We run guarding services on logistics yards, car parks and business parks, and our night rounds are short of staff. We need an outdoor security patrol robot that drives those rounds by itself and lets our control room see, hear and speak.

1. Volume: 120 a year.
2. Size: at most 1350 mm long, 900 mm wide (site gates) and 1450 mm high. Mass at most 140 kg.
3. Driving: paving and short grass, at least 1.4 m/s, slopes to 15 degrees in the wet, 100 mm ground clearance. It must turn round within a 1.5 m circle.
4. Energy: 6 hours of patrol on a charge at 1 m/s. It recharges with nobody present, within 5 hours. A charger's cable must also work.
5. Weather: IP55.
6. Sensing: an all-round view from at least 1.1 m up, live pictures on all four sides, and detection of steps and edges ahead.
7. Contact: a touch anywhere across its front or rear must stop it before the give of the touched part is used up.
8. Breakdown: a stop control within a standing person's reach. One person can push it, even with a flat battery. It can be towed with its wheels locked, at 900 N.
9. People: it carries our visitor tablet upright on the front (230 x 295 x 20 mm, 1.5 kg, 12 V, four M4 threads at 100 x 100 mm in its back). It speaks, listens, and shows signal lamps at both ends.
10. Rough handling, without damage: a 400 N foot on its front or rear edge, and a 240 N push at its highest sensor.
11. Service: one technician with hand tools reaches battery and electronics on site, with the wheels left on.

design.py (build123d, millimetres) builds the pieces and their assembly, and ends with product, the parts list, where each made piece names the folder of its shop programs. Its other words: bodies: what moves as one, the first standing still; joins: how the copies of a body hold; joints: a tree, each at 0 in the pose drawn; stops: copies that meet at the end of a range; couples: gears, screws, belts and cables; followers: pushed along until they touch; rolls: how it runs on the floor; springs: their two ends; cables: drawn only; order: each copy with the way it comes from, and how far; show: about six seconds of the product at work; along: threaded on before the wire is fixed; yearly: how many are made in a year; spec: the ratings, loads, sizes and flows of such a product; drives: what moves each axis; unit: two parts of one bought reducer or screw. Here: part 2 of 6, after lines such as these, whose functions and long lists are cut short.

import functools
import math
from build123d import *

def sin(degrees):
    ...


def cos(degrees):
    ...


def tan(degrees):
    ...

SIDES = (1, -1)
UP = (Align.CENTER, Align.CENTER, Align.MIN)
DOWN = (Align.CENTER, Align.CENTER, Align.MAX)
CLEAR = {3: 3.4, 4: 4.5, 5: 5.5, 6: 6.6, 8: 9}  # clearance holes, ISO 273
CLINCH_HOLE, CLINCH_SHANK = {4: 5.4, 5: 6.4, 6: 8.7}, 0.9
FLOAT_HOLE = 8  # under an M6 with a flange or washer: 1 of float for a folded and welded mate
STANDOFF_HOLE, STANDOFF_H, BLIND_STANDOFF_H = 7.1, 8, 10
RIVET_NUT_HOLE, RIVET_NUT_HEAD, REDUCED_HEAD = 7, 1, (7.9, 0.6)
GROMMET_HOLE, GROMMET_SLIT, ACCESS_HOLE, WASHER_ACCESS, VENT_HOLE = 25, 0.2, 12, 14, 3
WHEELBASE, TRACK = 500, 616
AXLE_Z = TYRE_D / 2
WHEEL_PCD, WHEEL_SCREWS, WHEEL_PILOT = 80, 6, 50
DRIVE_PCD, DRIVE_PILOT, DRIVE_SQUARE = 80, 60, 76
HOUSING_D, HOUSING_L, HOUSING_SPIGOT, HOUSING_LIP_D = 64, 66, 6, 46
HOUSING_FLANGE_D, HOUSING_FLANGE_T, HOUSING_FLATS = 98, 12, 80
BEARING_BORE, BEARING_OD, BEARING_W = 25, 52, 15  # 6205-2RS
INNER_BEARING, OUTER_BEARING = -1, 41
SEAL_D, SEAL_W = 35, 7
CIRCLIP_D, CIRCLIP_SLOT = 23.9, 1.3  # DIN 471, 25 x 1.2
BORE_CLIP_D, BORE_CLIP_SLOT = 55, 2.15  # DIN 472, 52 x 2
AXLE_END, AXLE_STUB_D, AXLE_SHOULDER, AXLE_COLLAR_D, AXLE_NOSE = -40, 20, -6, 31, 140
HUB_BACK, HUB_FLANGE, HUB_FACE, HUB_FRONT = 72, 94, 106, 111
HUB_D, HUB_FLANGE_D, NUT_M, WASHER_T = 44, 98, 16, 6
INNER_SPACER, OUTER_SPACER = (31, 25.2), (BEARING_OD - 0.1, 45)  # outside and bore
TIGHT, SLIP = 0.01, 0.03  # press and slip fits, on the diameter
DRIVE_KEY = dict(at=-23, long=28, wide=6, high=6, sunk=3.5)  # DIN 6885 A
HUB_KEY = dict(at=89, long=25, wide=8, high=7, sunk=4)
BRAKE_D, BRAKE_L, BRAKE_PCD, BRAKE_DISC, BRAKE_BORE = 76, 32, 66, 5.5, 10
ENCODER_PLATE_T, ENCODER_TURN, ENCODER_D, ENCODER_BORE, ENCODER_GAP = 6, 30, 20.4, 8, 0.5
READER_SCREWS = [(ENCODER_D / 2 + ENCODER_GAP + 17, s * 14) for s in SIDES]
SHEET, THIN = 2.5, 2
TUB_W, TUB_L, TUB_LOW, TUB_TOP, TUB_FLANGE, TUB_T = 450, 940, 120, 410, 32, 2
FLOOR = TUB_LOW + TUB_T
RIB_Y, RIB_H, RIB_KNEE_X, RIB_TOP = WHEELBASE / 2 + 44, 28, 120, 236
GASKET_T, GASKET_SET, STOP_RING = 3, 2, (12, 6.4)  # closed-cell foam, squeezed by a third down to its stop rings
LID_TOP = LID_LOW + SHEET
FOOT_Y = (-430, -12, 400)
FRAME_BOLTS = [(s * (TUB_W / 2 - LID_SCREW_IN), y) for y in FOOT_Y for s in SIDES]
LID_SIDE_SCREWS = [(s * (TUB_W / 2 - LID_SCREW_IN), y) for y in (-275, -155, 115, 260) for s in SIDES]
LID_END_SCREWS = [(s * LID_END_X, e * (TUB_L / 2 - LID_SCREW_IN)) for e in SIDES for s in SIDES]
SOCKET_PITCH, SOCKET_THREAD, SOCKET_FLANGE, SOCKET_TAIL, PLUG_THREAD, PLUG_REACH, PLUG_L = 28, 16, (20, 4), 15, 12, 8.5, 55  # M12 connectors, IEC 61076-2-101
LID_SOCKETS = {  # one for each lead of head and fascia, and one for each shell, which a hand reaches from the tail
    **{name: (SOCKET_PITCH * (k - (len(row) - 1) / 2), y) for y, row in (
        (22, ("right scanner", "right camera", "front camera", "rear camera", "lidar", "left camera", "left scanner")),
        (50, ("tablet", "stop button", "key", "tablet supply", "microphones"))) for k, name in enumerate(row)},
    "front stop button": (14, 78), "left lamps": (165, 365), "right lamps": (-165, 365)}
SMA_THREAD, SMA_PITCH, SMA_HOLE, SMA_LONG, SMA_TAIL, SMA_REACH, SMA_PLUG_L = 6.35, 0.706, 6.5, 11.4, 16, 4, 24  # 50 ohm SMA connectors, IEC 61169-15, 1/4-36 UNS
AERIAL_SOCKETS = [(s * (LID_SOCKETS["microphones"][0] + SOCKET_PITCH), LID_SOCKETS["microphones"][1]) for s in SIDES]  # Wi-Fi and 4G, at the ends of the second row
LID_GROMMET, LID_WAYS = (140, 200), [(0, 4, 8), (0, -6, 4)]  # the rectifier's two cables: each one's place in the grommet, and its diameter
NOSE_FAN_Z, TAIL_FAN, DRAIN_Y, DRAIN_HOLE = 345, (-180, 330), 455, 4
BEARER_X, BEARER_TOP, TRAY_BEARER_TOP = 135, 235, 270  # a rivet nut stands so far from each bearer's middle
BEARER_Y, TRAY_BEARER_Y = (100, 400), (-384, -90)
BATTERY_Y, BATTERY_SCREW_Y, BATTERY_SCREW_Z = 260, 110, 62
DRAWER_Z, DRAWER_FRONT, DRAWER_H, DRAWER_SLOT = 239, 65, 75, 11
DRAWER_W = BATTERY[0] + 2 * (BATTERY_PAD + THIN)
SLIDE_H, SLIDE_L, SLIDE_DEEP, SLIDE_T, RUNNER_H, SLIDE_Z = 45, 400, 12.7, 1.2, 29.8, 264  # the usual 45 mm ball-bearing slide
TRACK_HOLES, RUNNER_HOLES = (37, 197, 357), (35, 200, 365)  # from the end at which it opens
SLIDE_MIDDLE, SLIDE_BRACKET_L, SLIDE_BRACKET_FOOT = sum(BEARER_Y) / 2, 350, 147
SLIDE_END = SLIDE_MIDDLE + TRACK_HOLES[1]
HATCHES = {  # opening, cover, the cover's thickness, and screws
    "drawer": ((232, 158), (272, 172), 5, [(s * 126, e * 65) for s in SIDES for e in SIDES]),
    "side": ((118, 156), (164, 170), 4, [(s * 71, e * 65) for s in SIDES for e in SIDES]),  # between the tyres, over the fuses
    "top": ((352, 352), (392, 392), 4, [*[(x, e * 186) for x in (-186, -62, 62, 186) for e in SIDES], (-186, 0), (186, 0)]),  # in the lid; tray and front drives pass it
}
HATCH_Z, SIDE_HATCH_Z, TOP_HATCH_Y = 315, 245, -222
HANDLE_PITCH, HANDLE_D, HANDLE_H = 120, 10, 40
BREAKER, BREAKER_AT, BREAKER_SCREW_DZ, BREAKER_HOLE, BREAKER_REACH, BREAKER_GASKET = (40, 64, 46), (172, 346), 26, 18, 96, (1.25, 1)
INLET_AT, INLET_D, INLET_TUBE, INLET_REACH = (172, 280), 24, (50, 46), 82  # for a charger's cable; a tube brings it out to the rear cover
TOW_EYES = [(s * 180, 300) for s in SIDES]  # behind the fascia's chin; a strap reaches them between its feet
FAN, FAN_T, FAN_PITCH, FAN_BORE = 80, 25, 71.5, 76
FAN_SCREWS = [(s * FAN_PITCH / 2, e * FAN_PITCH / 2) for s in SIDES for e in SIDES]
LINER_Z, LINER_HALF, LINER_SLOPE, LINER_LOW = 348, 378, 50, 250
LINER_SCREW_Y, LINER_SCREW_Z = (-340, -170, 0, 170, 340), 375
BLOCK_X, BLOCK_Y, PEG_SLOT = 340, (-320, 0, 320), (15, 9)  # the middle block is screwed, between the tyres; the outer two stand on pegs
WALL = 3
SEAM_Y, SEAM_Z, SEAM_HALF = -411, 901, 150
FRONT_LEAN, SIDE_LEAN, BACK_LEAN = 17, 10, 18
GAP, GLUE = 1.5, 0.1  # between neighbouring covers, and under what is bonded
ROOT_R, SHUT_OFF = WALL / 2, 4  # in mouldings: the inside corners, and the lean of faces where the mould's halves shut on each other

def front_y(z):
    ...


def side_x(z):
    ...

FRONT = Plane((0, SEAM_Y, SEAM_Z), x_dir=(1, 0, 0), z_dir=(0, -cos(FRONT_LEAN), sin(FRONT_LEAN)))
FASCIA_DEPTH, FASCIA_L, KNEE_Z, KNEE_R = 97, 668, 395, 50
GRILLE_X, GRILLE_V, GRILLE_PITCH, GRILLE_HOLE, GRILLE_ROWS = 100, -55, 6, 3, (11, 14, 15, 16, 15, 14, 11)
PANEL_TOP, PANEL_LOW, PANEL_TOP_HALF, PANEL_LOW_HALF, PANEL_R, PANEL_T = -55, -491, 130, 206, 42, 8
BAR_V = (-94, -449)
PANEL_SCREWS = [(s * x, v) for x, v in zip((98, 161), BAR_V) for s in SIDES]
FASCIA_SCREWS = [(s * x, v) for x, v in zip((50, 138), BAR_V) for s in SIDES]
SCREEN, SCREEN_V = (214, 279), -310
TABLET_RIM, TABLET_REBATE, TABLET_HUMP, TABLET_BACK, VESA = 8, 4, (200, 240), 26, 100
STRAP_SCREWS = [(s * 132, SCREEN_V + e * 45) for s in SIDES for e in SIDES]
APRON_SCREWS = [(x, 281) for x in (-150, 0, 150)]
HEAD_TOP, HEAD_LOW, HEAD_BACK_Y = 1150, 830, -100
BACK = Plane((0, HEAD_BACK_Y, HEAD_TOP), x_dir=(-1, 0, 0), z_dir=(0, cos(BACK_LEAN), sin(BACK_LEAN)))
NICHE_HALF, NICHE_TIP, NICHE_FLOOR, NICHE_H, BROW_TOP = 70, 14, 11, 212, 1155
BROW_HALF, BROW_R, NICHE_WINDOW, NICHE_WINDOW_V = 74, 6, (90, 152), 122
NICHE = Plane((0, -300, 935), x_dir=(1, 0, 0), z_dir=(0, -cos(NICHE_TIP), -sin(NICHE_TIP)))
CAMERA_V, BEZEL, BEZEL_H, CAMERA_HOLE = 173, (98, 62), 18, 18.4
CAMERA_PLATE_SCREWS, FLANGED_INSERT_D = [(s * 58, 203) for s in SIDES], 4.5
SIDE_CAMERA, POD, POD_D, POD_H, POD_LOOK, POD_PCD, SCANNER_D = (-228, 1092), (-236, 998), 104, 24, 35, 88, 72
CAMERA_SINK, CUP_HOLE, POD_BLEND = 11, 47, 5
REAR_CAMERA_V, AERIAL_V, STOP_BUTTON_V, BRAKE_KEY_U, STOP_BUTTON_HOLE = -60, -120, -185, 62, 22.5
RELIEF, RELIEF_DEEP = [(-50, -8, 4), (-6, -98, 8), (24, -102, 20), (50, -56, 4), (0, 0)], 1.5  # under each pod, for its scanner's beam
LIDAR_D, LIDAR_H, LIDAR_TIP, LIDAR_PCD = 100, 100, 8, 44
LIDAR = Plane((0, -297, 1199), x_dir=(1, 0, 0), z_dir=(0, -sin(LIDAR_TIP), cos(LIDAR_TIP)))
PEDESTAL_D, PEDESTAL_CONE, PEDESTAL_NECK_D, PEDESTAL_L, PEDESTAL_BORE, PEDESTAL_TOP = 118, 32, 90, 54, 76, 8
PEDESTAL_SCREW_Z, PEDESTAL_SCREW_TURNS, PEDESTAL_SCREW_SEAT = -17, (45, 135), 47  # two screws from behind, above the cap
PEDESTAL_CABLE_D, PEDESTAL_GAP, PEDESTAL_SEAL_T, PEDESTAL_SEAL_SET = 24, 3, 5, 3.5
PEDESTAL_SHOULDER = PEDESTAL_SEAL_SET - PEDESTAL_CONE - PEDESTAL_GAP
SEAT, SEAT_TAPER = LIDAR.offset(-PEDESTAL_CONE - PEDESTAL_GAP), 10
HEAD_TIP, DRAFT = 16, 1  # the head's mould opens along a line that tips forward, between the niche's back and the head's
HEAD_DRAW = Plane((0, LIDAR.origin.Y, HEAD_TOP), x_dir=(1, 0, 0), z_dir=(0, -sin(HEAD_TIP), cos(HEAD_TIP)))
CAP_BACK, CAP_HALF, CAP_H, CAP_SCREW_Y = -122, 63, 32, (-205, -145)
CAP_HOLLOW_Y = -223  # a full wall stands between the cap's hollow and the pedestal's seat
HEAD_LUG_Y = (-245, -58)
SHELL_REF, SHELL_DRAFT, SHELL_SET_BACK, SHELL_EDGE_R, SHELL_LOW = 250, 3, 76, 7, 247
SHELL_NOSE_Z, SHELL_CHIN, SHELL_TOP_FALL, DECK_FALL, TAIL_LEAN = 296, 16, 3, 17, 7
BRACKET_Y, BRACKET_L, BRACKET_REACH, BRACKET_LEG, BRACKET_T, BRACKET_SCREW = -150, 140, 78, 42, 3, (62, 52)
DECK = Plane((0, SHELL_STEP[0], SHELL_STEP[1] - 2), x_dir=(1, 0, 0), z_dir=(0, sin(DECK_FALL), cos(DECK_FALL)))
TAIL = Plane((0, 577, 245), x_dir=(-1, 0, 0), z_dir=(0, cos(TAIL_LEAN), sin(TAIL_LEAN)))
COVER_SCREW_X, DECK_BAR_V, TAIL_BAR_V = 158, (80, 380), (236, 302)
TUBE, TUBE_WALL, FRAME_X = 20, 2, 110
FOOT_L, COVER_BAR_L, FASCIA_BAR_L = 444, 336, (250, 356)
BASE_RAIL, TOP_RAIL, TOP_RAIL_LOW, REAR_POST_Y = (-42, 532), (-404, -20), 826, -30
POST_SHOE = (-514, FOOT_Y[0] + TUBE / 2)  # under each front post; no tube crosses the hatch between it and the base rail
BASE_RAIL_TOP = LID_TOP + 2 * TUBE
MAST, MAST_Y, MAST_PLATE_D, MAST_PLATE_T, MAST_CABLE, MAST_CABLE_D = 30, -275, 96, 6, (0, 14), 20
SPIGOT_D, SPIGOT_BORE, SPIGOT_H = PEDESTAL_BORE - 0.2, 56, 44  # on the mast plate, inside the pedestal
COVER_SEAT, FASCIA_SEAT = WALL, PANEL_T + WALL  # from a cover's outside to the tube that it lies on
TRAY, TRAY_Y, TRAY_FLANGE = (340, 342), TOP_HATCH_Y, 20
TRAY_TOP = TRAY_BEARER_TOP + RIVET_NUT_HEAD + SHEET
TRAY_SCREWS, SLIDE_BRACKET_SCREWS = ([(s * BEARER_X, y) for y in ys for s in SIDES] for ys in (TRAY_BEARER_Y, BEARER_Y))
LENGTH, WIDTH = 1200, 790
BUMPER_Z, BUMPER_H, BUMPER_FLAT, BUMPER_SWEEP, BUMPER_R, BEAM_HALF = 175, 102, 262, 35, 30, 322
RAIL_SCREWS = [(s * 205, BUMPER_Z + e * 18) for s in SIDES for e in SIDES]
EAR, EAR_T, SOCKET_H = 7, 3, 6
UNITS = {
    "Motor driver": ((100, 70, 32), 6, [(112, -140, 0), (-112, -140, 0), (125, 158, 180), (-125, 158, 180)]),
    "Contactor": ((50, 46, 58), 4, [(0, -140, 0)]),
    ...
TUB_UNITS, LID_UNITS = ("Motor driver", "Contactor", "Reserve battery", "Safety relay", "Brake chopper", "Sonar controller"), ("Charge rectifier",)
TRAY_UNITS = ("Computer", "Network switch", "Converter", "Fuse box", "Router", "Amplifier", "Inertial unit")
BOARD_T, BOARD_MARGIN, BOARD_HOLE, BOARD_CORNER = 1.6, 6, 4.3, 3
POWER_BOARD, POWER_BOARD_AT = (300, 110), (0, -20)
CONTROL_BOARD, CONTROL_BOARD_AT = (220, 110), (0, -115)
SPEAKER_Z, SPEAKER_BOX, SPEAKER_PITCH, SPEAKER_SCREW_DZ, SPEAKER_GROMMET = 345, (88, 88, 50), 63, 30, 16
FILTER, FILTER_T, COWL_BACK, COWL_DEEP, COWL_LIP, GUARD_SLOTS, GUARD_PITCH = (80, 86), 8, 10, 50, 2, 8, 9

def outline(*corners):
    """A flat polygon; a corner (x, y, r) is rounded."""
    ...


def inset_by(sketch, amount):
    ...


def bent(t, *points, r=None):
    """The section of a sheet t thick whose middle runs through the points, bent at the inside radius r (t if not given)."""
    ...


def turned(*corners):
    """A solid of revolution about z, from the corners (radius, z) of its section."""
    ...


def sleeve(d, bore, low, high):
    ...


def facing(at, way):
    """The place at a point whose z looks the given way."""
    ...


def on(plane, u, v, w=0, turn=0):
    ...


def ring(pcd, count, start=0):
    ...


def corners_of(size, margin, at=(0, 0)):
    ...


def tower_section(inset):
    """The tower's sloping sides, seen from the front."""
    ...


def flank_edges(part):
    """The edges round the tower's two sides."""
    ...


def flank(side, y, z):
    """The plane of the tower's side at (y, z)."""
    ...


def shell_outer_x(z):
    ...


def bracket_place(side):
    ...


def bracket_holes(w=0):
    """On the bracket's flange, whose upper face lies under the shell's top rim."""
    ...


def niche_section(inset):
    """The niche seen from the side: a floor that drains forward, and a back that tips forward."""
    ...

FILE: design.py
def drafted_slab(half, draft):
    """Its sides stand half from the middle at the head's roof, and spread by the draft along the way the mould opens."""
    with BuildPart() as slab:
        with BuildSketch(Plane(HEAD_DRAW.origin, x_dir=(1, 0, 0), z_dir=-HEAD_DRAW.y_dir)):
            add(outline(*[(s * (half + w * tan(draft)), w) for s, w in ((1, -300), (1, 150), (-1, 150), (-1, -300))]))
        extrude(amount=300, both=True)
    return slab.part


@functools.cache
def head_body(inset):
    """The head as a full body, before it is trimmed."""
    low, back_y = 780, lambda z: HEAD_BACK_Y + (HEAD_TOP - z) * tan(BACK_LEAN)
    with BuildPart() as niche:
        with BuildSketch(Plane.YZ):
            add(niche_section(inset))
        extrude(amount=WIDTH / 2, both=True)
        add(drafted_slab(NICHE_HALF + inset, DRAFT), mode=Mode.INTERSECT)
        fillet(niche.edges().filter_by(lambda e: abs(e.center().X) > 1 and e.center().Z < NICHE.origin.Z), 5 + inset)
        fillet(niche.faces().sort_by(Axis(NICHE.origin, NICHE.z_dir))[0].edges().sort_by(Axis.Z)[:-1], ROOT_R + inset)
    with BuildPart() as brow:  # the niche's back stands out of the front, and carries the seat under the lidar's pedestal
        with BuildSketch(Plane.YZ):
            add(inset_by(outline((SEAM_Y, HEAD_TOP - 40), (LIDAR.origin.Y + 30, HEAD_TOP - 40), (LIDAR.origin.Y, BROW_TOP, 8), (SEAM_Y, BROW_TOP)), inset))
        extrude(amount=WIDTH / 2, both=True)
        add(drafted_slab(BROW_HALF - inset, -DRAFT), mode=Mode.INTERSECT)
        split(bisect_by=NICHE.offset(-WALL - inset), keep=Keep.BOTTOM)
        fillet(brow.faces().sort_by(Axis.Z)[-1].edges().sort_by(Axis.Y)[:3], BROW_R - inset)
        with BuildSketch(SEAT.offset(-inset)):
            Circle(PEDESTAL_D / 2 - inset * tan(45 - SEAT_TAPER / 2))
        extrude(amount=-30, taper=-SEAT_TAPER)
        if inset:
            fillet(brow.faces().sort_by(Axis(SEAT.origin, SEAT.z_dir))[-1].edges(), ROOT_R)
        split(bisect_by=NICHE.offset(-WALL - inset), keep=Keep.BOTTOM)
    with BuildPart() as body:
        with BuildSketch(Plane.YZ):
            add(inset_by(outline((front_y(low), low), (back_y(low), low), (HEAD_BACK_Y, HEAD_TOP), (front_y(HEAD_TOP), HEAD_TOP, 45)), inset))
        extrude(amount=WIDTH / 2, both=True)
        with BuildSketch(Plane.XZ):
            add(tower_section(inset))
        extrude(amount=LENGTH, both=True, mode=Mode.INTERSECT)
        fillet([e for e in flank_edges(body.part) if abs(BACK.to_local_coords(e.center()).Z + inset) < 0.01], 28 - inset)
        fillet([e for e in body.edges() if e.center().Z > HEAD_TOP - inset - 0.01 and e.center().Y > -140], 7 - inset)
        whole = body.part
        add(niche.part, mode=Mode.SUBTRACT)
        if inset:  # the niche's mouth is rounded on the inside
            fillet([e for e in body.edges(Select.LAST) if abs(e.center().X) < BROW_HALF + 1 and whole.shell().distance_to(e.center()) < 0.01], ROOT_R)
        add(brow.part)
        if not inset:
            fillet(body.edges(Select.NEW).filter_by(lambda e: NICHE.to_local_coords(e.center()).Z < -WALL - 0.1), ROOT_R)
    return body.part


def pod_place(side):
    """Its x looks forward and down, through the middle of the window."""
    return on(flank(side, *POD), 0, 0, 0, 90 + side * (90 + POD_LOOK))


POD_SCREWS = ring(POD_PCD, 4, 90)[:3]
CAMERA_CUPS = [*(flank(side, *SIDE_CAMERA).location for side in SIDES), on(BACK, 0, REAR_CAMERA_V)]


SEAM_CORNER = FRONT.from_local_coords((0, GAP, -FASCIA_DEPTH - GAP))
SEAM_TOE = (SEAM_CORNER.Y - (SEAM_CORNER.Z - HEAD_LOW) * tan(FRONT_LEAN), HEAD_LOW)
SEAM_WEB = (SEAM_CORNER.Z - HEAD_LOW) / cos(FRONT_LEAN) * tan(FRONT_LEAN + HEAD_TIP + SHUT_OFF)  # along the seam, ahead of its corner


def under_seam():
    """The room of the fascia, seen from the side. In the mould a web fills the seam's corner, which would not draw."""
    ahead = lambda far: (SEAM_CORNER.Y - far * cos(FRONT_LEAN), SEAM_CORNER.Z + far * sin(FRONT_LEAN))
    return outline(ahead(200), ahead(SEAM_WEB), SEAM_TOE, (SEAM_TOE[0], HEAD_LOW - 100), (ahead(200)[0], HEAD_LOW - 100))


def bracket_notch():
    """Passes the shells' brackets, seen from the side."""
    top = lambda y: (y, bracket_place(1).position.Z - 0.6 + (BRACKET_Y + 5 - y) * tan(SHELL_TOP_FALL))
    front, rear = top(BRACKET_Y - BRACKET_L / 2 - 2), top(BRACKET_Y + BRACKET_L / 2 + 12)
    return outline(front, rear, (rear[0] + 60 * tan(HEAD_TIP + SHUT_OFF), rear[1] - 60), (front[0] - 3, rear[1] - 60))


def seam_notch(side):
    """The seam's corner on the flank, about the pod's middle; the cutter leaves it round."""
    local = lambda y, z: tuple(flank(side, *POD).to_local_coords(flank(side, y, z).origin))[:2]
    top = (SEAM_CORNER.Y - (SEAM_WEB + 6) * cos(FRONT_LEAN), SEAM_CORNER.Z + (SEAM_WEB + 6) * sin(FRONT_LEAN))
    toe = (SEAM_TOE[0] - 6 * tan(FRONT_LEAN), HEAD_LOW - 6)
    return outline(local(*top), (*local(SEAM_CORNER.Y, SEAM_CORNER.Z), 2), local(*toe), local(top[0], toe[1]))


@functools.cache
def head_moulding():
    """The head as it leaves a plain two-part mould; the openings in its walls are cut afterwards."""
    with BuildPart() as head:
        add(head_body(0))
        add(head_body(WALL), mode=Mode.SUBTRACT)
        with Locations(facing(on(SEAT, 0, 0, -WALL / 2).position, HEAD_DRAW.z_dir)):
            Cylinder(PEDESTAL_NECK_D / 2 + 3, 10 * WALL, mode=Mode.SUBTRACT)
        split(bisect_by=Plane.XY.offset(HEAD_LOW))
        with BuildSketch(Plane.YZ):
            add(under_seam())
            add(bracket_notch())
        extrude(amount=WIDTH / 2, both=True, mode=Mode.SUBTRACT)
    return head.part


def pod_relief(side):
    """On the flank, about the pod's middle."""
    with BuildSketch() as relief:
        add(outline(*[(side * u, *rest) for u, *rest in RELIEF]))
        Circle(POD_D / 2 + 1, mode=Mode.SUBTRACT)
        fillet(relief.vertices().filter_by(lambda at: math.hypot(at.X, at.Y) < POD_D / 2 + 1.01), 2.5)
    return relief.sketch


def head_holes():
    """Drilled after moulding: each hole's mouth and its diameter."""
    return [*[(pod_place(s) * Location(at), CLEAR[4]) for s in SIDES for at in POD_SCREWS], *[(on(NICHE, *at, -WALL), FLANGED_INSERT_D) for at in CAMERA_PLATE_SCREWS],
            *[(Location((0, y, HEAD_TOP)), CLEAR[3]) for y in CAP_SCREW_Y], *[(cup, CUP_HOLE) for cup in CAMERA_CUPS],
            *[(on(BACK, u, STOP_BUTTON_V), STOP_BUTTON_HOLE) for u in (0, BRAKE_KEY_U)]]


def make_head():
    with BuildPart() as head:
        add(head_moulding())
        with BuildSketch(NICHE):
            with Locations((0, NICHE_WINDOW_V)):
                RectangleRounded(*NICHE_WINDOW, 10)
        extrude(amount=-3 * WALL, mode=Mode.SUBTRACT)
        for side in SIDES:
            with BuildSketch(flank(side, *POD)):
                add(pod_relief(side))
            extrude(amount=-RELIEF_DEEP, mode=Mode.SUBTRACT)
            with BuildSketch(flank(side, *POD)):
                add(seam_notch(side))
            extrude(amount=2 * WALL, both=True, mode=Mode.SUBTRACT)
        for mouth, d in [*head_holes(), *[(pod_place(s), SCANNER_D + 1) for s in SIDES]]:
            with Locations(mouth):
                Hole(d / 2, 2 * WALL)
    return head.part


def make_head_lug():
    """Bonded inside the head's wall."""
    inner = [(side_x(TOP_RAIL_LOW + TUBE + z) - (WALL + GLUE) / cos(SIDE_LEAN) - FRAME_X, z) for z in (0, 50)]
    with BuildPart() as lug:
        with BuildSketch(Plane.XZ):
            add(outline((-9, 0), (*inner[0], 2), inner[1], (inner[1][0] - 4, inner[1][1]), (15, 16), (-9, 16)))
        extrude(amount=8, both=True)
        Cylinder(3, 12, align=UP, mode=Mode.SUBTRACT)  # M5 insert
    return lug.part


def make_camera_cup():
    """The funnel round a side or rear camera, bonded into the head by its flange."""
    neck, flange, floor = CUP_HOLE / 2 - 0.4, -WALL - GLUE, -CAMERA_SINK - WALL
    return turned((CAMERA_HOLE / 2, -CAMERA_SINK), (13, -CAMERA_SINK), (neck - 1.5, 0), (neck, 0), (neck, flange), (neck + 6, flange), (neck + 6, -WALL - 2), (neck - 1, -WALL - 2),
                  (16, floor), (CAMERA_HOLE / 2, floor))


def make_head_cap():
    """The low hood behind the lidar's pedestal."""
    front, draft = LIDAR.origin.Y + 14, 12
    with BuildPart() as cap:
        with BuildSketch(Plane.XY.offset(HEAD_TOP)):
            with Locations((0, (front + CAP_BACK) / 2)):
                RectangleRounded(2 * CAP_HALF, CAP_BACK - front, 12)
        extrude(amount=CAP_H, taper=draft)
        fillet(cap.edges().group_by(Axis.Z)[-1], 4)
        with BuildSketch(Plane.XY.offset(HEAD_TOP)):
            with Locations((0, (CAP_HOLLOW_Y + CAP_BACK - WALL) / 2)):
                RectangleRounded(2 * (CAP_HALF - WALL), CAP_BACK - WALL - CAP_HOLLOW_Y, 9)
        extrude(amount=CAP_H - WALL, taper=draft, mode=Mode.SUBTRACT)
        with Locations(*[(0, y, HEAD_TOP) for y in CAP_SCREW_Y]):
            Cylinder(4.5, CAP_H - 1, align=UP)
            Cylinder(1.15, 12, align=UP, mode=Mode.SUBTRACT)
        rim, foot = PEDESTAL_D / 2 + 0.5, -PEDESTAL_CONE - 40
        add(LIDAR.location * turned((0, 0), (rim, 0), (rim, -PEDESTAL_CONE), (rim + 40 * tan(SEAT_TAPER), foot), (0, foot)), mode=Mode.SUBTRACT)
        split(bisect_by=Plane((0, front + 14, 0), z_dir=(0, 1, 0)))
    return cap.part


def make_camera_plate():
    """The back of the niche, with the oval bezel; its face lies on z = 0."""
    with BuildPart() as plate:
        with BuildSketch():
            add(outline(*[(s * (NICHE_HALF - 1 - (NICHE_H - v) * tan(DRAFT)), v, 3) for s, v in ((1, 5), (1, NICHE_H), (-1, NICHE_H), (-1, 5))]))
        extrude(amount=-WALL)
        chamfer(plate.faces().sort_by(Axis.Z)[0].edges(), 0.6)  # clears the niche's inside corners
        with BuildSketch():
            with Locations((0, CAMERA_V)):
                SlotOverall(BEZEL[0] + 2, BEZEL[1] + 2)
        extrude(amount=BEZEL_H, taper=3)
        for w, size in ((0, (30, 28)), (BEZEL_H, (BEZEL[0] - 5, BEZEL[1] - 5))):  # the funnel down to the lens
            with BuildSketch(Plane.XY.offset(w)):
                with Locations((0, CAMERA_V)):
                    SlotOverall(*size)
        loft(mode=Mode.SUBTRACT)
        with Locations((0, CAMERA_V)):
            Hole(CAMERA_HOLE / 2)
        with Locations(*CAMERA_PLATE_SCREWS):
            Hole(CLEAR[3] / 2, 2 * WALL)
        with BuildSketch():  # vent slots
            with Locations((0, 68)):
                with GridLocations(22, 7, 3, 5):
                    SlotOverall(18, 2.5)
        extrude(amount=-WALL, mode=Mode.SUBTRACT)
    return plate.part


def make_side_pod():
    """The round cover over a drop scanner; its window looks along +x."""
    with BuildPart() as pod:
        rim, foot = POD_D / 2, POD_D / 2 + POD_BLEND
        add(turned((0, 0), (foot, 0), (foot, 0.6), (rim, POD_BLEND, 8), (rim, POD_H, 12), (0, POD_H)))
        Cylinder(SCANNER_D / 2 + 1, POD_H - WALL, align=UP, mode=Mode.SUBTRACT)
        with BuildSketch():
            add(outline((0, 0), (100 * cos(55), -100 * sin(55)), (100, 0), (100 * cos(55), 100 * sin(55))))
        extrude(amount=POD_H - 7, mode=Mode.SUBTRACT)
        with Locations(*POD_SCREWS):
            Cylinder(2.5, 10, align=UP, mode=Mode.SUBTRACT)  # M4 inserts
    return pod.part


def pedestal_section():
    """Its outside and its bore, from the top face down."""
    outside = [(LIDAR_D / 2 - 0.5, 0), (LIDAR_D / 2, -0.5), (PEDESTAL_D / 2, 1 - PEDESTAL_CONE), (PEDESTAL_D / 2, PEDESTAL_SHOULDER),
               (PEDESTAL_NECK_D / 2, PEDESTAL_SHOULDER), (PEDESTAL_NECK_D / 2, 1 - PEDESTAL_L), (PEDESTAL_NECK_D / 2 - 1, -PEDESTAL_L)]
    inside = [(PEDESTAL_CABLE_D / 2, 0), (PEDESTAL_CABLE_D / 2, -PEDESTAL_TOP), (PEDESTAL_BORE / 2, -PEDESTAL_TOP), (PEDESTAL_BORE / 2, 1 - PEDESTAL_L),
              (PEDESTAL_BORE / 2 + 1, -PEDESTAL_L)]
    return outside, inside


LIDAR_SCREWS = ring(LIDAR_PCD, 3, 90)
PEDESTAL_SCREWS = [facing((PEDESTAL_SCREW_SEAT * cos(turn), PEDESTAL_SCREW_SEAT * sin(turn), PEDESTAL_SCREW_Z), (cos(turn), sin(turn), 0)) for turn in PEDESTAL_SCREW_TURNS]
PEDESTAL_SCREW_SINK_D, PEDESTAL_SCREW_REACH = 10, PEDESTAL_SCREW_SEAT - SPIGOT_BORE / 2 + 1


def make_lidar_pedestal():
    outside, inside = pedestal_section()
    with BuildPart() as pedestal:
        add(turned(*outside, *reversed(inside)))
        with Locations(*LIDAR_SCREWS):
            Hole(CLEAR[5] / 2, PEDESTAL_TOP)
        with Locations(*PEDESTAL_SCREWS):
            Cylinder(PEDESTAL_SCREW_SINK_D / 2, PEDESTAL_D / 2, align=UP, mode=Mode.SUBTRACT)
            Cylinder(CLEAR[5] / 2, PEDESTAL_SCREW_REACH, align=DOWN, mode=Mode.SUBTRACT)
    return pedestal.part


def make_pedestal_seal():
    """Closed-cell foam between the pedestal and the head's seat, drawn at its free thickness"""
    return sleeve(PEDESTAL_D - 1, PEDESTAL_NECK_D, 0, PEDESTAL_SEAL_T)


# Tub and what it carries


def unit_ears(name):
    (long, wide, _), _, _ = UNITS[name]
    return [(s * (long / 2 + EAR), e * (wide / 2 - 10)) for s in SIDES for e in (SIDES if wide > 60 else (s,))]


def standoffs_for(names):
    """Where these units are screwed down, seen from above."""
    return [(x + u * cos(turn) - v * sin(turn), y + u * sin(turn) + v * cos(turn)) for name in names for x, y, turn in UNITS[name][2] for u, v in unit_ears(name)]


def board_holes(size, at=(0, 0)):
    return corners_of(size, BOARD_MARGIN, at) + [(at[0], at[1] + e * (size[1] / 2 - BOARD_MARGIN)) for e in SIDES]


TUB_STANDOFFS = standoffs_for(TUB_UNITS) + board_holes(POWER_BOARD, POWER_BOARD_AT)
LID_STANDOFFS = standoffs_for(LID_UNITS)
TRAY_STANDOFFS = standoffs_for(TRAY_UNITS) + board_holes(CONTROL_BOARD, CONTROL_BOARD_AT)
LID_SCREWS = LID_SIDE_SCREWS + LID_END_SCREWS
DRIVE_SCREWS = ring(DRIVE_PCD, 4, 45)


def circles(d, points):
    with BuildSketch() as holes:
        with Locations(*points):
            Circle(d / 2)
    return holes.sketch


def tub_section():
    side, top, low, lip = (TUB_W - TUB_T) / 2, TUB_TOP - TUB_T / 2, TUB_LOW + TUB_T / 2, TUB_W / 2 - TUB_FLANGE
    return bent(TUB_T, (-lip, top), (-side, top), (-side, low), (side, low), (side, top), (lip, top))


def hatch_opening(kind, at):
    size, _, _, screws = HATCHES[kind]
    with BuildSketch() as opening:
        with Locations(at):
            RectangleRounded(*size, 4)
            with Locations(*screws):
                Circle(CLINCH_HOLE[6] / 2)
    return opening.sketch


def fan_opening(at):
    with BuildSketch() as opening:
        with Locations(at):
            Circle(FAN_BORE / 2)
            with Locations(*FAN_SCREWS):
                Circle(CLEAR[4] / 2)
    return opening.sketch


def make_tub():
    with BuildPart() as tub:
        with BuildSketch(Plane.XZ):
            add(tub_section())
        extrude(amount=TUB_L / 2 - SHEET, both=True)
        with BuildSketch(Plane.YZ):
            for end in SIDES:
                with Locations((end * WHEELBASE / 2, AXLE_Z)):
                    Circle(DRIVE_PILOT / 2 + 0.2)
                    with Locations(*DRIVE_SCREWS):
                        Circle(CLEAR[8] / 2)
            add(circles(CLINCH_HOLE[5], [(y, LINER_SCREW_Z) for y in LINER_SCREW_Y]))
            add(hatch_opening("side", (0, SIDE_HATCH_Z)))
        extrude(amount=TUB_W / 2, both=True, mode=Mode.SUBTRACT)
        for z, d, points in ((FLOOR, STANDOFF_HOLE, TUB_STANDOFFS), (FLOOR, DRAIN_HOLE, [(0, e * DRAIN_Y) for e in SIDES]), (TUB_TOP, CLINCH_HOLE[6], FRAME_BOLTS + LID_SIDE_SCREWS)):
            with Locations(*[(x, y, z) for x, y in points]):
                Hole(d / 2, TUB_T)
    return tub.part


def make_rib():
    """Ties the tub's walls to its floor beside each pair of reducers, and takes the wheels' tilting moment."""
    wall, relief = TUB_W / 2 - TUB_T, 3 * TUB_T
    half = [(wall - relief, FLOOR), (wall, FLOOR + relief), (wall, RIB_TOP), (wall - 10, RIB_TOP, 5), (RIB_KNEE_X, FLOOR + RIB_H, 40)]
    with BuildPart() as rib:
        extrude(outline(*half, *[(-x, *rest) for x, *rest in reversed(half)]), SHEET)
    return rib.part


def end_plate(openings):
    """As it stands at the nose; the openings are seen from the front."""
    face, half, relief = -TUB_L / 2, TUB_W / 2 - TUB_FLANGE - 1, 3 * SHEET
    with BuildPart() as plate:
        with BuildSketch(Plane.XZ.offset(-face)):
            with Locations((0, (TUB_LOW + TUB_TOP) / 2)):
                RectangleRounded(TUB_W, TUB_TOP - TUB_LOW, 2 * TUB_T)
            with Locations((0, TUB_TOP)):
                Rectangle(2 * (half + SHEET), 2 * relief, mode=Mode.SUBTRACT)
            add(openings, mode=Mode.SUBTRACT)
            add(circles(CLINCH_HOLE[6], RAIL_SCREWS), mode=Mode.SUBTRACT)
            add(circles(GROMMET_HOLE, [(0, BUMPER_Z)]), mode=Mode.SUBTRACT)
        extrude(amount=-SHEET)
        with BuildSketch(Plane.YZ):
            add(bent(SHEET, (face + SHEET / 2, TUB_TOP - relief), (face + SHEET / 2, TUB_TOP - SHEET / 2), (face + TUB_FLANGE, TUB_TOP - SHEET / 2)))
        extrude(amount=half, both=True)
        with Locations(*[(x, y, TUB_TOP) for x, y in LID_END_SCREWS if y < 0]):
            Hole(CLINCH_HOLE[6] / 2, SHEET)
    return plate.part


def make_nose_plate():
    with BuildSketch() as openings:
        add(fan_opening((0, NOSE_FAN_Z)))
        add(circles(CLEAR[8], TOW_EYES))
        add(circles(CLINCH_HOLE[5], APRON_SCREWS))
        add(circles(CLEAR[4], [(s * GRILLE_X, SPEAKER_Z + e * SPEAKER_SCREW_DZ) for s in SIDES for e in SIDES]))
        add(circles(SPEAKER_GROMMET, [(s * GRILLE_X, SPEAKER_Z) for s in SIDES]))
    return end_plate(openings.sketch)


def make_tail_plate():
    x, z = -BREAKER_AT[0], BREAKER_AT[1]
    with BuildSketch() as openings:
        add(hatch_opening("drawer", (0, HATCH_Z)))
        add(fan_opening((-TAIL_FAN[0], TAIL_FAN[1])))
        add(circles(INLET_TUBE[1], [(-INLET_AT[0], INLET_AT[1])]))
        add(circles(BREAKER_HOLE, [(x, z)]))
        add(circles(CLEAR[4], [(x, z + e * BREAKER_SCREW_DZ) for e in SIDES]))
    return end_plate(openings.sketch)


def make_inlet_tube():
    """Welded to the tail plate; the inlet's terminals stay inside the sealed tub."""
    return sleeve(*INLET_TUBE, 0, INLET_REACH - SHEET)


def make_inlet_plate():
    return sleeve(INLET_TUBE[0], INLET_D + 0.5, 0, SHEET)


def make_bearer():
    with BuildPart() as bearer:
        with BuildSketch(Plane.YZ):
            RectangleRounded(TUBE, TUBE, 3)
            RectangleRounded(TUBE - 2 * TUBE_WALL, TUBE - 2 * TUBE_WALL, 3 - TUBE_WALL, mode=Mode.SUBTRACT)
        extrude(amount=TUB_W / 2 - TUB_T, both=True)
        with Locations(*[(s * BEARER_X, 0) for s in SIDES]):
            Cylinder(RIVET_NUT_HOLE / 2, TUBE, align=UP, mode=Mode.SUBTRACT)
    return bearer.part


def make_lid():
    with BuildPart() as lid:
        with BuildSketch():
            RectangleRounded(TUB_W, TUB_L, 6)
            add(hatch_opening("top", (0, TOP_HATCH_Y)), mode=Mode.SUBTRACT)
            for d, points in ((FLOAT_HOLE, FRAME_BOLTS + LID_SCREWS), (STANDOFF_HOLE, LID_STANDOFFS), (SOCKET_THREAD + 0.2, LID_SOCKETS.values()),
                              (SMA_HOLE, AERIAL_SOCKETS), (GROMMET_HOLE, [LID_GROMMET])):
                add(circles(d, points), mode=Mode.SUBTRACT)
        extrude(amount=SHEET)
    return lid.part


def gasket(outer, inner, screws=()):
    """Drawn at its free thickness. A stop ring lies in each screw's hole, so that the screw clamps metal and leaves GASKET_SET."""
    with BuildPart() as seal:
        with BuildSketch():
            RectangleRounded(*outer, 6)
            RectangleRounded(*inner, 4, mode=Mode.SUBTRACT)
            if screws:
                add(circles(STOP_RING[0], screws), mode=Mode.SUBTRACT)
        extrude(amount=GASKET_T)
    return seal.part


def make_lid_gasket():
    return gasket((TUB_W - 4 * SHEET, TUB_L - 4 * SHEET), (TUB_W - 2 * TUB_FLANGE, TUB_L - 2 * TUB_FLANGE), FRAME_BOLTS + LID_SCREWS)


def make_hatch_gasket(kind):
    opening, cover, _, screws = HATCHES[kind]
    return gasket(cover, opening, screws)


def make_drawer():
    side, floor = (DRAWER_W - THIN) / 2, DRAWER_Z + THIN / 2
    with BuildPart() as drawer:
        with BuildSketch(Plane.XZ.offset(-DRAWER_FRONT)):
            add(bent(THIN, (-side, DRAWER_Z + DRAWER_H), (-side, floor), (side, floor), (side, DRAWER_Z + DRAWER_H)))
        extrude(amount=DRAWER_FRONT - TUB_L / 2 - GASKET_SET)
        with BuildSketch(Plane.YZ):
            add(circles(CLEAR[6], [(BATTERY_Y + e * BATTERY_SCREW_Y, DRAWER_Z + BATTERY_SCREW_Z) for e in SIDES]))
            add(circles(CLINCH_HOLE[4], [(SLIDE_END - back, SLIDE_Z) for back in RUNNER_HOLES]))
        extrude(amount=DRAWER_W, both=True, mode=Mode.SUBTRACT)
    return drawer.part

def make_slide_bracket():
    """Carries a slide from bearer to bearer; alike fore and aft, about its own middle."""
    wall, foot = DRAWER_W / 2 + SLIDE_DEEP + SHEET / 2, BEARER_TOP + RIVET_NUT_HEAD + SHEET / 2
    with BuildPart() as bracket:
        with BuildSketch(Plane.XZ):
            add(bent(SHEET, (wall, SLIDE_Z + SLIDE_H / 2), (wall, foot), (SLIDE_BRACKET_FOOT, foot)))
        extrude(amount=SLIDE_BRACKET_L / 2, both=True)
        with Locations(*[(BEARER_X, y - SLIDE_MIDDLE, foot) for y in BEARER_Y]):
            Cylinder(CLEAR[6] / 2, 2 * SHEET, mode=Mode.SUBTRACT)  # oversize, so that the slides can be set parallel
        with Locations(*[facing((wall, TRACK_HOLES[1] - back, SLIDE_Z), (1, 0, 0)) for back in TRACK_HOLES]):
            Cylinder(CLINCH_HOLE[4] / 2, 2 * SHEET, mode=Mode.SUBTRACT)
    return bracket.part


HANDLE_SCREWS = [(s * HANDLE_PITCH / 2, 0) for s in SIDES]


def make_hatch_cover(kind):
    _, size, thick, screws = HATCHES[kind]
    with BuildPart() as cover:
        with BuildSketch():
            RectangleRounded(*size, 6)
            if kind == "drawer":  # the slides set its height, so its screws stand in upright slots
                with Locations(*screws):
                    SlotOverall(DRAWER_SLOT, FLOAT_HOLE - 1, rotation=90, mode=Mode.SUBTRACT)
                add(circles(CLEAR[5], HANDLE_SCREWS), mode=Mode.SUBTRACT)
            else:
                add(circles(CLEAR[6], screws), mode=Mode.SUBTRACT)
        extrude(amount=thick)
    return cover.part


def make_arch_liner():
    """Roof of the wheel arch, and the shelf that the side shell stands on; alike fore and aft."""
    wall, roof, run = TUB_W / 2, LINER_Z - THIN / 2, (LINER_Z - LINER_LOW) / tan(LINER_SLOPE)
    edge = lambda z: shell_outer_x(z) - WALL - THIN - 7
    with BuildPart() as liner:
        with BuildSketch(Plane.YZ.offset(wall + 3 * THIN)):
            add(bent(THIN, (-LINER_HALF - run, LINER_LOW), (-LINER_HALF, roof), (LINER_HALF, roof), (LINER_HALF + run, LINER_LOW)))
        extrude(amount=edge(LINER_Z) - wall - 3 * THIN)
        for end in SIDES:  # the slopes narrow with the shell
            slope = Plane((0, end * LINER_HALF, roof), x_dir=(1, 0, 0), z_dir=(0, end * sin(LINER_SLOPE), cos(LINER_SLOPE)))
            long = math.hypot(run, LINER_Z - LINER_LOW) + 2
            with BuildSketch(slope):
                add(outline((edge(LINER_Z), end * 8), (edge(LINER_LOW), end * long), (edge(LINER_Z), end * long)))
            extrude(amount=2 * THIN, both=True, mode=Mode.SUBTRACT)
        with BuildSketch(Plane.XZ):
            add(bent(THIN, (wall + THIN / 2, LINER_SCREW_Z + 12), (wall + THIN / 2, roof), (wall + 3 * THIN, roof)))
        extrude(amount=LINER_HALF - 20, both=True)
        with Locations(*[facing((wall, y, LINER_SCREW_Z), (1, 0, 0)) for y in LINER_SCREW_Y]):
            Cylinder(CLEAR[5] / 2, 2 * THIN, mode=Mode.SUBTRACT)
        with BuildSketch(Plane.XY.offset(LINER_Z)):
            add(circles(CLEAR[5], [(BLOCK_X, BLOCK_Y[1])]))
            with Locations(*[(BLOCK_X, y) for y in BLOCK_Y[::2]]):  # the shell expands along them
                SlotOverall(*PEG_SLOT, rotation=90)
        extrude(amount=-THIN, mode=Mode.SUBTRACT)
    return liner.part


def make_filter_frame():
    """A cowl over a fan, open only downward. Its pad is pushed up over the lip and pulled out by hand: under the chin at the nose, with the rear cover off at the tail."""
    wide, high = FILTER
    pad_face = COWL_BACK + FILTER_T
    with BuildPart() as frame:
        Box(wide + 2 * WALL, high + 2 * WALL, COWL_DEEP, align=UP)
        fillet(frame.edges().filter_by(Axis.Y).group_by(Axis.Z)[-1], WALL)
        with BuildSketch(Plane.YZ):  # the pad's slot, and the lip under it
            add(outline((high / 2, pad_face), (high / 2, COWL_BACK), (-high / 2, COWL_BACK), (-high / 2 - COWL_LIP, COWL_BACK + COWL_LIP), (-high, COWL_BACK + COWL_LIP), (-high, pad_face)))
        extrude(amount=wide / 2, both=True, mode=Mode.SUBTRACT)
        for across, low in ((wide - 2 * WALL, pad_face), (wide, pad_face + THIN)):  # the air's way up, between two ribs that hold the pad
            with Locations((0, -WALL, low)):
                Box(across, high + 2 * WALL, COWL_DEEP - WALL - low, align=UP, mode=Mode.SUBTRACT)
        with BuildSketch():  # the fan's guard
            for x in (GUARD_PITCH * (k - (GUARD_SLOTS - 1) / 2) for k in range(GUARD_SLOTS)):
                with Locations((x, 0)):
                    SlotOverall(round(2 * math.sqrt((FAN_BORE / 2) ** 2 - x ** 2)), GUARD_PITCH - THIN, rotation=90)
            add(circles(5, FAN_SCREWS))  # M4 inserts
        extrude(amount=COWL_BACK, mode=Mode.SUBTRACT)
    return frame.part


SPEAKER_SCREWS = corners_of((SPEAKER_PITCH, SPEAKER_PITCH), 0)


def make_speaker_box():
    wide, high, deep = SPEAKER_BOX
    with BuildPart() as box:
        with BuildSketch():
            RectangleRounded(wide, high, 6)
        extrude(amount=deep)
        with BuildSketch(Plane.XY.offset(WALL)):
            RectangleRounded(wide - 2 * WALL, high - 2 * WALL, 3)
        extrude(amount=deep - 2 * WALL, mode=Mode.SUBTRACT)
        with Locations((0, 0, deep)):
            Hole(35.5, WALL)
        Cylinder(SPEAKER_GROMMET / 2 + 3, WALL, align=UP, mode=Mode.SUBTRACT)
        with Locations(*[(x, y, deep) for x, y in SPEAKER_SCREWS]):
            Cylinder(4, 11, align=DOWN)
            Hole(1.15, 9.5)
        with Locations(*[(0, e * SPEAKER_SCREW_DZ) for e in SIDES]):
            Cylinder(5.5, 10, align=UP)
            Cylinder(2.5, 8, align=UP, mode=Mode.SUBTRACT)  # M4 inserts
    return box.part


def circuit_board(size):
    with BuildPart() as board:
        with BuildSketch():
            RectangleRounded(*size, BOARD_CORNER)
            add(circles(BOARD_HOLE, board_holes(size)), mode=Mode.SUBTRACT)
        extrude(amount=BOARD_T)
    return board.part


def make_power_board():
    return circuit_board(POWER_BOARD)


def make_control_board():
    return circuit_board(CONTROL_BOARD)


# Wheel drive


AXLE_COLLAR = OUTER_BEARING + BEARING_W


def housing_section():
    """Its outside and its bore, each from the wheel's end inward, without the circlip's groove."""
    barrel, flange, spigot, seat, lip = HOUSING_D / 2, HOUSING_FLANGE_D / 2, (DRIVE_PILOT - SLIP) / 2, BEARING_OD / 2, HOUSING_LIP_D / 2
    outside = [(barrel - 1, HOUSING_L), (barrel, HOUSING_L - 1), (barrel, HOUSING_FLANGE_T), (flange - 0.5, HOUSING_FLANGE_T), (flange, HOUSING_FLANGE_T - 0.5),
               (flange, 0), (spigot, 0), (spigot, 1 - HOUSING_SPIGOT), (spigot - 1, -HOUSING_SPIGOT)]
    return outside, [(seat + 1, HOUSING_L), (seat, HOUSING_L - 1), (seat, INNER_BEARING), (lip, INNER_BEARING), (lip, -HOUSING_SPIGOT)]


def make_bearing_housing():
    outside, inside = housing_section()
    with BuildPart() as housing:
        add(turned(*outside, *reversed(inside)))
        add(sleeve(BORE_CLIP_D, 0, AXLE_COLLAR, AXLE_COLLAR + BORE_CLIP_SLOT), mode=Mode.SUBTRACT)
        Box(2 * HOUSING_FLANGE_D, HOUSING_FLATS, 3 * HOUSING_L, mode=Mode.INTERSECT)  # the flats keep it above the tub's floor
        with Locations(*[(x, y, HOUSING_FLANGE_T) for x, y in DRIVE_SCREWS]):
            Hole(CLEAR[8] / 2, HOUSING_FLANGE_T)
    return housing.part


AXLE_THREAD = (HUB_FRONT + 2, AXLE_NOSE)
CIRCLIP_AT = INNER_BEARING - CIRCLIP_SLOT


def axle_section():
    """Its outside from the wheel's end inward, without the circlip's groove."""
    nut, hub, land, seat, stub = NUT_M / 2, (BEARING_BORE - SLIP) / 2, SEAL_D / 2, (BEARING_BORE + TIGHT) / 2, (AXLE_STUB_D - SLIP) / 2
    return [(nut - 1.5, AXLE_NOSE), (nut, AXLE_NOSE - 1.5), (nut, HUB_FRONT - 3), (hub - 1, HUB_FRONT - 3), (hub, HUB_FRONT - 4), (hub, HUB_BACK),
            (land - 1, HUB_BACK), (land, HUB_BACK - 2), (land, AXLE_COLLAR + 2), (AXLE_COLLAR_D / 2, AXLE_COLLAR + 2), (AXLE_COLLAR_D / 2, AXLE_COLLAR),
            (seat, AXLE_COLLAR), (seat, AXLE_SHOULDER + 1), (seat - 1, AXLE_SHOULDER), (stub, AXLE_SHOULDER), (stub, AXLE_END + 1), (stub - 1, AXLE_END)]


def key_seat(key, shaft_d):
    """The floor of a keyway, on the shaft's +x side."""
    return Plane((shaft_d / 2 - key["sunk"], 0, key["at"]), x_dir=(0, 0, 1), z_dir=(1, 0, 0))


def keyway(key, bore, low, high):
    """The room for a key in a hub."""
    with BuildPart() as slot:
        with Locations((0, 0, low)):
            Box(bore / 2 + key["high"] - key["sunk"] + 0.3, key["wide"], high - low, align=(Align.MIN, Align.CENTER, Align.MIN))
    return slot.part


def make_axle():
    with BuildPart() as axle:
        add(turned((0, AXLE_NOSE), *axle_section(), (0, AXLE_END)))
        add(sleeve(BEARING_BORE + 2, CIRCLIP_D, CIRCLIP_AT, INNER_BEARING), mode=Mode.SUBTRACT)
        for key, d in ((DRIVE_KEY, AXLE_STUB_D), (HUB_KEY, BEARING_BORE)):
            with BuildSketch(key_seat(key, d)):
                SlotOverall(key["long"], key["wide"] - 2 * TIGHT)  # P9
            extrude(amount=key["high"], mode=Mode.SUBTRACT)
    return axle.part


SPACER_L = OUTER_BEARING - INNER_BEARING - BEARING_W


def make_inner_spacer():
    return sleeve(*INNER_SPACER, 0, SPACER_L)


def make_outer_spacer():
    return sleeve(*OUTER_SPACER, 0, SPACER_L)


def hub_section():
    """Its outside and its bore, each from the wheel's side inward."""
    pilot, flange, barrel, bore = WHEEL_PILOT / 2, HUB_FLANGE_D / 2, HUB_D / 2, BEARING_BORE / 2
    outside = [(pilot - 1, HUB_FRONT), (pilot, HUB_FRONT - 1), (pilot, HUB_FACE), (flange - 0.5, HUB_FACE), (flange, HUB_FACE - 0.5), (flange, HUB_FLANGE + 0.5),
               (flange - 0.5, HUB_FLANGE), (barrel + 3, HUB_FLANGE), (barrel, HUB_FLANGE - 3), (barrel, HUB_BACK + 1), (barrel - 1, HUB_BACK)]
    return outside, [(bore, HUB_FRONT), (bore, HUB_BACK + 1), (bore + 1, HUB_BACK)]


HUB_SCREWS = ring(WHEEL_PCD, WHEEL_SCREWS)


def make_wheel_hub():
    outside, inside = hub_section()
    with BuildPart() as hub:
        add(turned(*outside, *reversed(inside)))
        add(keyway(HUB_KEY, BEARING_BORE, HUB_BACK, HUB_FRONT), mode=Mode.SUBTRACT)
        with Locations(*[(x, y, HUB_FACE) for x, y in HUB_SCREWS]):
            Hole(8 / 2, HUB_FACE - HUB_FLANGE)  # M8
    return hub.part


BRAKE_SCREWS = ring(BRAKE_PCD, 3, 90)


def make_encoder_plate():
    with BuildPart() as plate:
        with BuildSketch():
            Circle(BRAKE_D / 2 + 2)
            Circle(ENCODER_D / 2 + 1.3, mode=Mode.SUBTRACT)
            add(circles(CLEAR[4], ring(BRAKE_PCD, 3, 90 - ENCODER_TURN)), mode=Mode.SUBTRACT)
            add(circles(3, READER_SCREWS), mode=Mode.SUBTRACT)  # M3
        extrude(amount=ENCODER_PLATE_T)
    return plate.part


# Frame


def cross_tube(long, centres, holes=()):
    """A tube along x; each centre is a place whose z is the way that the tube's top looks."""
    return dict(long=long, mitres=(0, 0), holes=[(long / 2 + x, top, low) for x, top, low in holes], at=[c * Plane((-long / 2, 0, 0), x_dir=(0, 0, 1), z_dir=(1, 0, 0)).location for c in centres])


def rail(ends, low, holes):
    """A level tube on each side."""
    return dict(long=ends[1] - ends[0], mitres=(0, 0), holes=[(y - ends[0], top, under) for y, top, under in holes],
                at=[Plane((s * FRAME_X, ends[0], low + TUBE / 2), x_dir=(0, 0, 1), z_dir=(0, 1, 0)).location for s in SIDES])


def strut(start, end, faces, xs=(FRAME_X, -FRAME_X)):
    """A tube from (y, z) to (y, z), mitred to the two faces that it meets; their normals lean back from upright by the given angles."""
    lean, long = math.degrees(math.atan2(end[0] - start[0], end[1] - start[1])), math.dist(start, end)
    return dict(long=long, mitres=tuple(round(lean - face, 6) for face in faces), holes=[(long / 2, 0, VENT_HOLE)],
                at=[Plane((x, *start), x_dir=(0, cos(lean), -sin(lean)), z_dir=(0, sin(lean), cos(lean))).location for x in xs])


def frame_tubes():
    """Each tube's length, mitres, holes (along it, in its top, in its underside) and places. The holes of feet, bars and shell brackets are drilled in one jig after welding."""
    post = lambda z: (front_y(z) + (FASCIA_SEAT + 1.5 * TUBE) / cos(FRONT_LEAN), z)
    tail = lambda z, depth=COVER_SEAT + 1.5 * TUBE: (TAIL.origin.Y - (z - TAIL.origin.Z) * tan(TAIL_LEAN) - depth / cos(TAIL_LEAN), z)
    deck = lambda y, depth=COVER_SEAT + 1.5 * TUBE: (y, DECK.origin.Z - (y - DECK.origin.Y) * tan(DECK_FALL) - depth / cos(DECK_FALL))

    def corner(under_tail, under_deck):
        y, z = tail(0, under_tail)[0], deck(0, under_deck)[1]
        return tail((z - y * tan(DECK_FALL)) / (1 - tan(TAIL_LEAN) * tan(DECK_FALL)), under_tail)

    nuts = lambda xs: [(x, RIVET_NUT_HOLE, 0) for x in xs]
    fascia_bar = lambda k: cross_tube(FASCIA_BAR_L[k], [on(FRONT, 0, BAR_V[k], -FASCIA_SEAT - TUBE / 2)], nuts(x for x, v in PANEL_SCREWS + FASCIA_SCREWS if v == BAR_V[k]))
    under_plate = LIDAR.from_local_coords((0, 0, -PEDESTAL_L - MAST_PLATE_T))
    return {
        "Frame foot": cross_tube(FOOT_L, [Location((0, y, LID_TOP + TUBE / 2)) for y in FOOT_Y], [(x, WASHER_ACCESS, FLOAT_HOLE) for x, y in FRAME_BOLTS[:2]]),
        "Base rail": rail(BASE_RAIL, LID_TOP + TUBE, []),
        "Post shoe": rail(POST_SHOE, LID_TOP + TUBE, []),
        "Front post": strut(post(BASE_RAIL_TOP), post(TOP_RAIL_LOW), (0, 0)),
        "Rear post": strut((REAR_POST_Y, BASE_RAIL_TOP), (REAR_POST_Y, TOP_RAIL_LOW), (0, 0)),
        "Top rail": rail(TOP_RAIL, TOP_RAIL_LOW, [(y, CLEAR[5], ACCESS_HOLE) for y in HEAD_LUG_Y]),
        "Tail post": strut(tail(BASE_RAIL_TOP), corner(COVER_SEAT + 1.5 * TUBE, COVER_SEAT + TUBE), (0, DECK_FALL)),
        "Deck rail": strut(deck(REAR_POST_Y + TUBE / 2), corner(COVER_SEAT + 2 * TUBE, COVER_SEAT + 1.5 * TUBE), (90, 90 - TAIL_LEAN)),
        "Upper fascia bar": fascia_bar(0),
        "Lower fascia bar": fascia_bar(1),
        "Cover bar": cross_tube(COVER_BAR_L, [on(plane, 0, v, -COVER_SEAT - TUBE / 2) for plane, vs in ((DECK, DECK_BAR_V), (TAIL, TAIL_BAR_V)) for v in vs], nuts((COVER_SCREW_X, -COVER_SCREW_X))),
        "Mast bearer": cross_tube(2 * FRAME_X - TUBE, [Location((0, MAST_Y, TOP_RAIL_LOW + TUBE / 2))], [(0, MAST_CABLE_D, MAST_CABLE_D)]) | dict(section=(TUBE, MAST)),
        "Mast": strut((MAST_Y, TOP_RAIL_LOW + TUBE), (MAST_Y, under_plate.Z + (MAST_Y - under_plate.Y) * tan(LIDAR_TIP)), (0, -LIDAR_TIP), xs=(0,)) | dict(section=(MAST, MAST)),
    }


TUBES = {name: {"section": (TUBE, TUBE), **tube} for name, tube in frame_tubes().items()}


def make_frame_tube(name):
    """Along z, its top toward +x."""
    long, (start, end), (high, wide) = (TUBES[name][word] for word in ("long", "mitres", "section"))
    with BuildPart() as tube:
        with BuildSketch(Plane.XY.offset(-TUBE)):
            Rectangle(high, wide)
            Rectangle(high - 2 * TUBE_WALL, wide - 2 * TUBE_WALL, mode=Mode.SUBTRACT)
        extrude(amount=long + 2 * TUBE)
        split(bisect_by=Plane((0, 0, 0), z_dir=(-sin(start), 0, cos(start))))
        split(bisect_by=Plane((0, 0, long), z_dir=(sin(end), 0, -cos(end))))
        for along, *holes in TUBES[name]["holes"]:
            for side, d in zip(SIDES, holes):
                if d:
                    with Locations(facing((0, 0, along), (side, 0, 0))):
                        Cylinder(d / 2, TUBE, align=UP, mode=Mode.SUBTRACT)
    return tube.part


def mast_plate_section():
    """Its outside and its hollow, from the spigot's end down."""
    top, spigot = MAST_PLATE_T + SPIGOT_H, SPIGOT_D / 2
    outside = [(spigot - 1, top), (spigot, top - 1), (spigot, MAST_PLATE_T), (MAST_PLATE_D / 2, MAST_PLATE_T), (MAST_PLATE_D / 2, 0)]
    return outside, [(SPIGOT_BORE / 2, top), (SPIGOT_BORE / 2, MAST_PLATE_T)]


SPIGOT_SCREWS = [Location((0, 0, PEDESTAL_L + MAST_PLATE_T)) * screw for screw in PEDESTAL_SCREWS]


def make_mast_plate():
    """The lidar's pedestal slips over its spigot and stands on its flange."""
    outside, inside = mast_plate_section()
    with BuildPart() as plate:
        add(turned(*outside, (0, 0), (0, MAST_PLATE_T), *reversed(inside)))
        with Locations(MAST_CABLE):
            Hole(MAST_CABLE_D / 2)
        with Locations(*SPIGOT_SCREWS):
            Cylinder(5 / 2, PEDESTAL_SCREW_REACH, align=DOWN, mode=Mode.SUBTRACT)  # M5
    return plate.part


def make_shell_bracket():
    """Welded to the top rail; its flange lies under the shell's top rim."""
    knee = (BRACKET_T / 2, -BRACKET_T / 2 * (tan(SHELL_DRAFT) + 1 / cos(SHELL_DRAFT)))
    with BuildPart() as bracket:
        with BuildSketch(Plane.XZ):
            add(bent(BRACKET_T, (knee[0], -BRACKET_LEG), knee, (BRACKET_REACH, knee[1] - (BRACKET_REACH - knee[0]) * tan(SHELL_DRAFT))))
        extrude(amount=BRACKET_L / 2, both=True)
        with Locations(*bracket_holes()):
            Cylinder(RIVET_NUT_HOLE / 2, 3 * BRACKET_T, mode=Mode.SUBTRACT)
    return bracket.part


def make_electronics_tray():
    side, floor = (TRAY[0] - SHEET) / 2, TRAY_TOP - SHEET / 2
    with BuildPart() as tray:
        with BuildSketch(Plane.XZ.offset(-TRAY_Y)):
            add(bent(SHEET, (-side, floor + TRAY_FLANGE), (-side, floor), (side, floor), (side, floor + TRAY_FLANGE)))
        extrude(amount=TRAY[1] / 2, both=True)
        for d, points in ((CLEAR[5], TRAY_SCREWS), (STANDOFF_HOLE, TRAY_STANDOFFS)):
            with Locations(*[(x, y, TRAY_TOP) for x, y in points]):
                Hole(d / 2, SHEET)
    return tray.part


VESA_SCREWS = corners_of((VESA, VESA), 0, (0, SCREEN_V))


def make_tablet_strap():
    """Draws the tablet against its gasket; placed like the screen panel."""
    foot, web, crown, reach = -PANEL_T - THIN / 2, SCREEN[0] / 2 + TABLET_RIM + 3, -TABLET_BACK - THIN / 2, STRAP_SCREWS[0][0] + 10
    with BuildPart() as strap:
        with BuildSketch(Plane.XZ.offset(-SCREEN_V)):
            add(bent(THIN, (-reach, foot), (-web, foot), (-web, crown), (web, crown), (web, foot), (reach, foot)))
        extrude(amount=VESA / 2 + 12, both=True)
        with Locations(*STRAP_SCREWS, *VESA_SCREWS):
            Hole(CLEAR[4] / 2)
    return strap.part


def make_tablet_gasket():
    return gasket((SCREEN[0] + 2 * TABLET_RIM, SCREEN[1] + 2 * TABLET_RIM), (SCREEN[0] + 3, SCREEN[1] + 3))
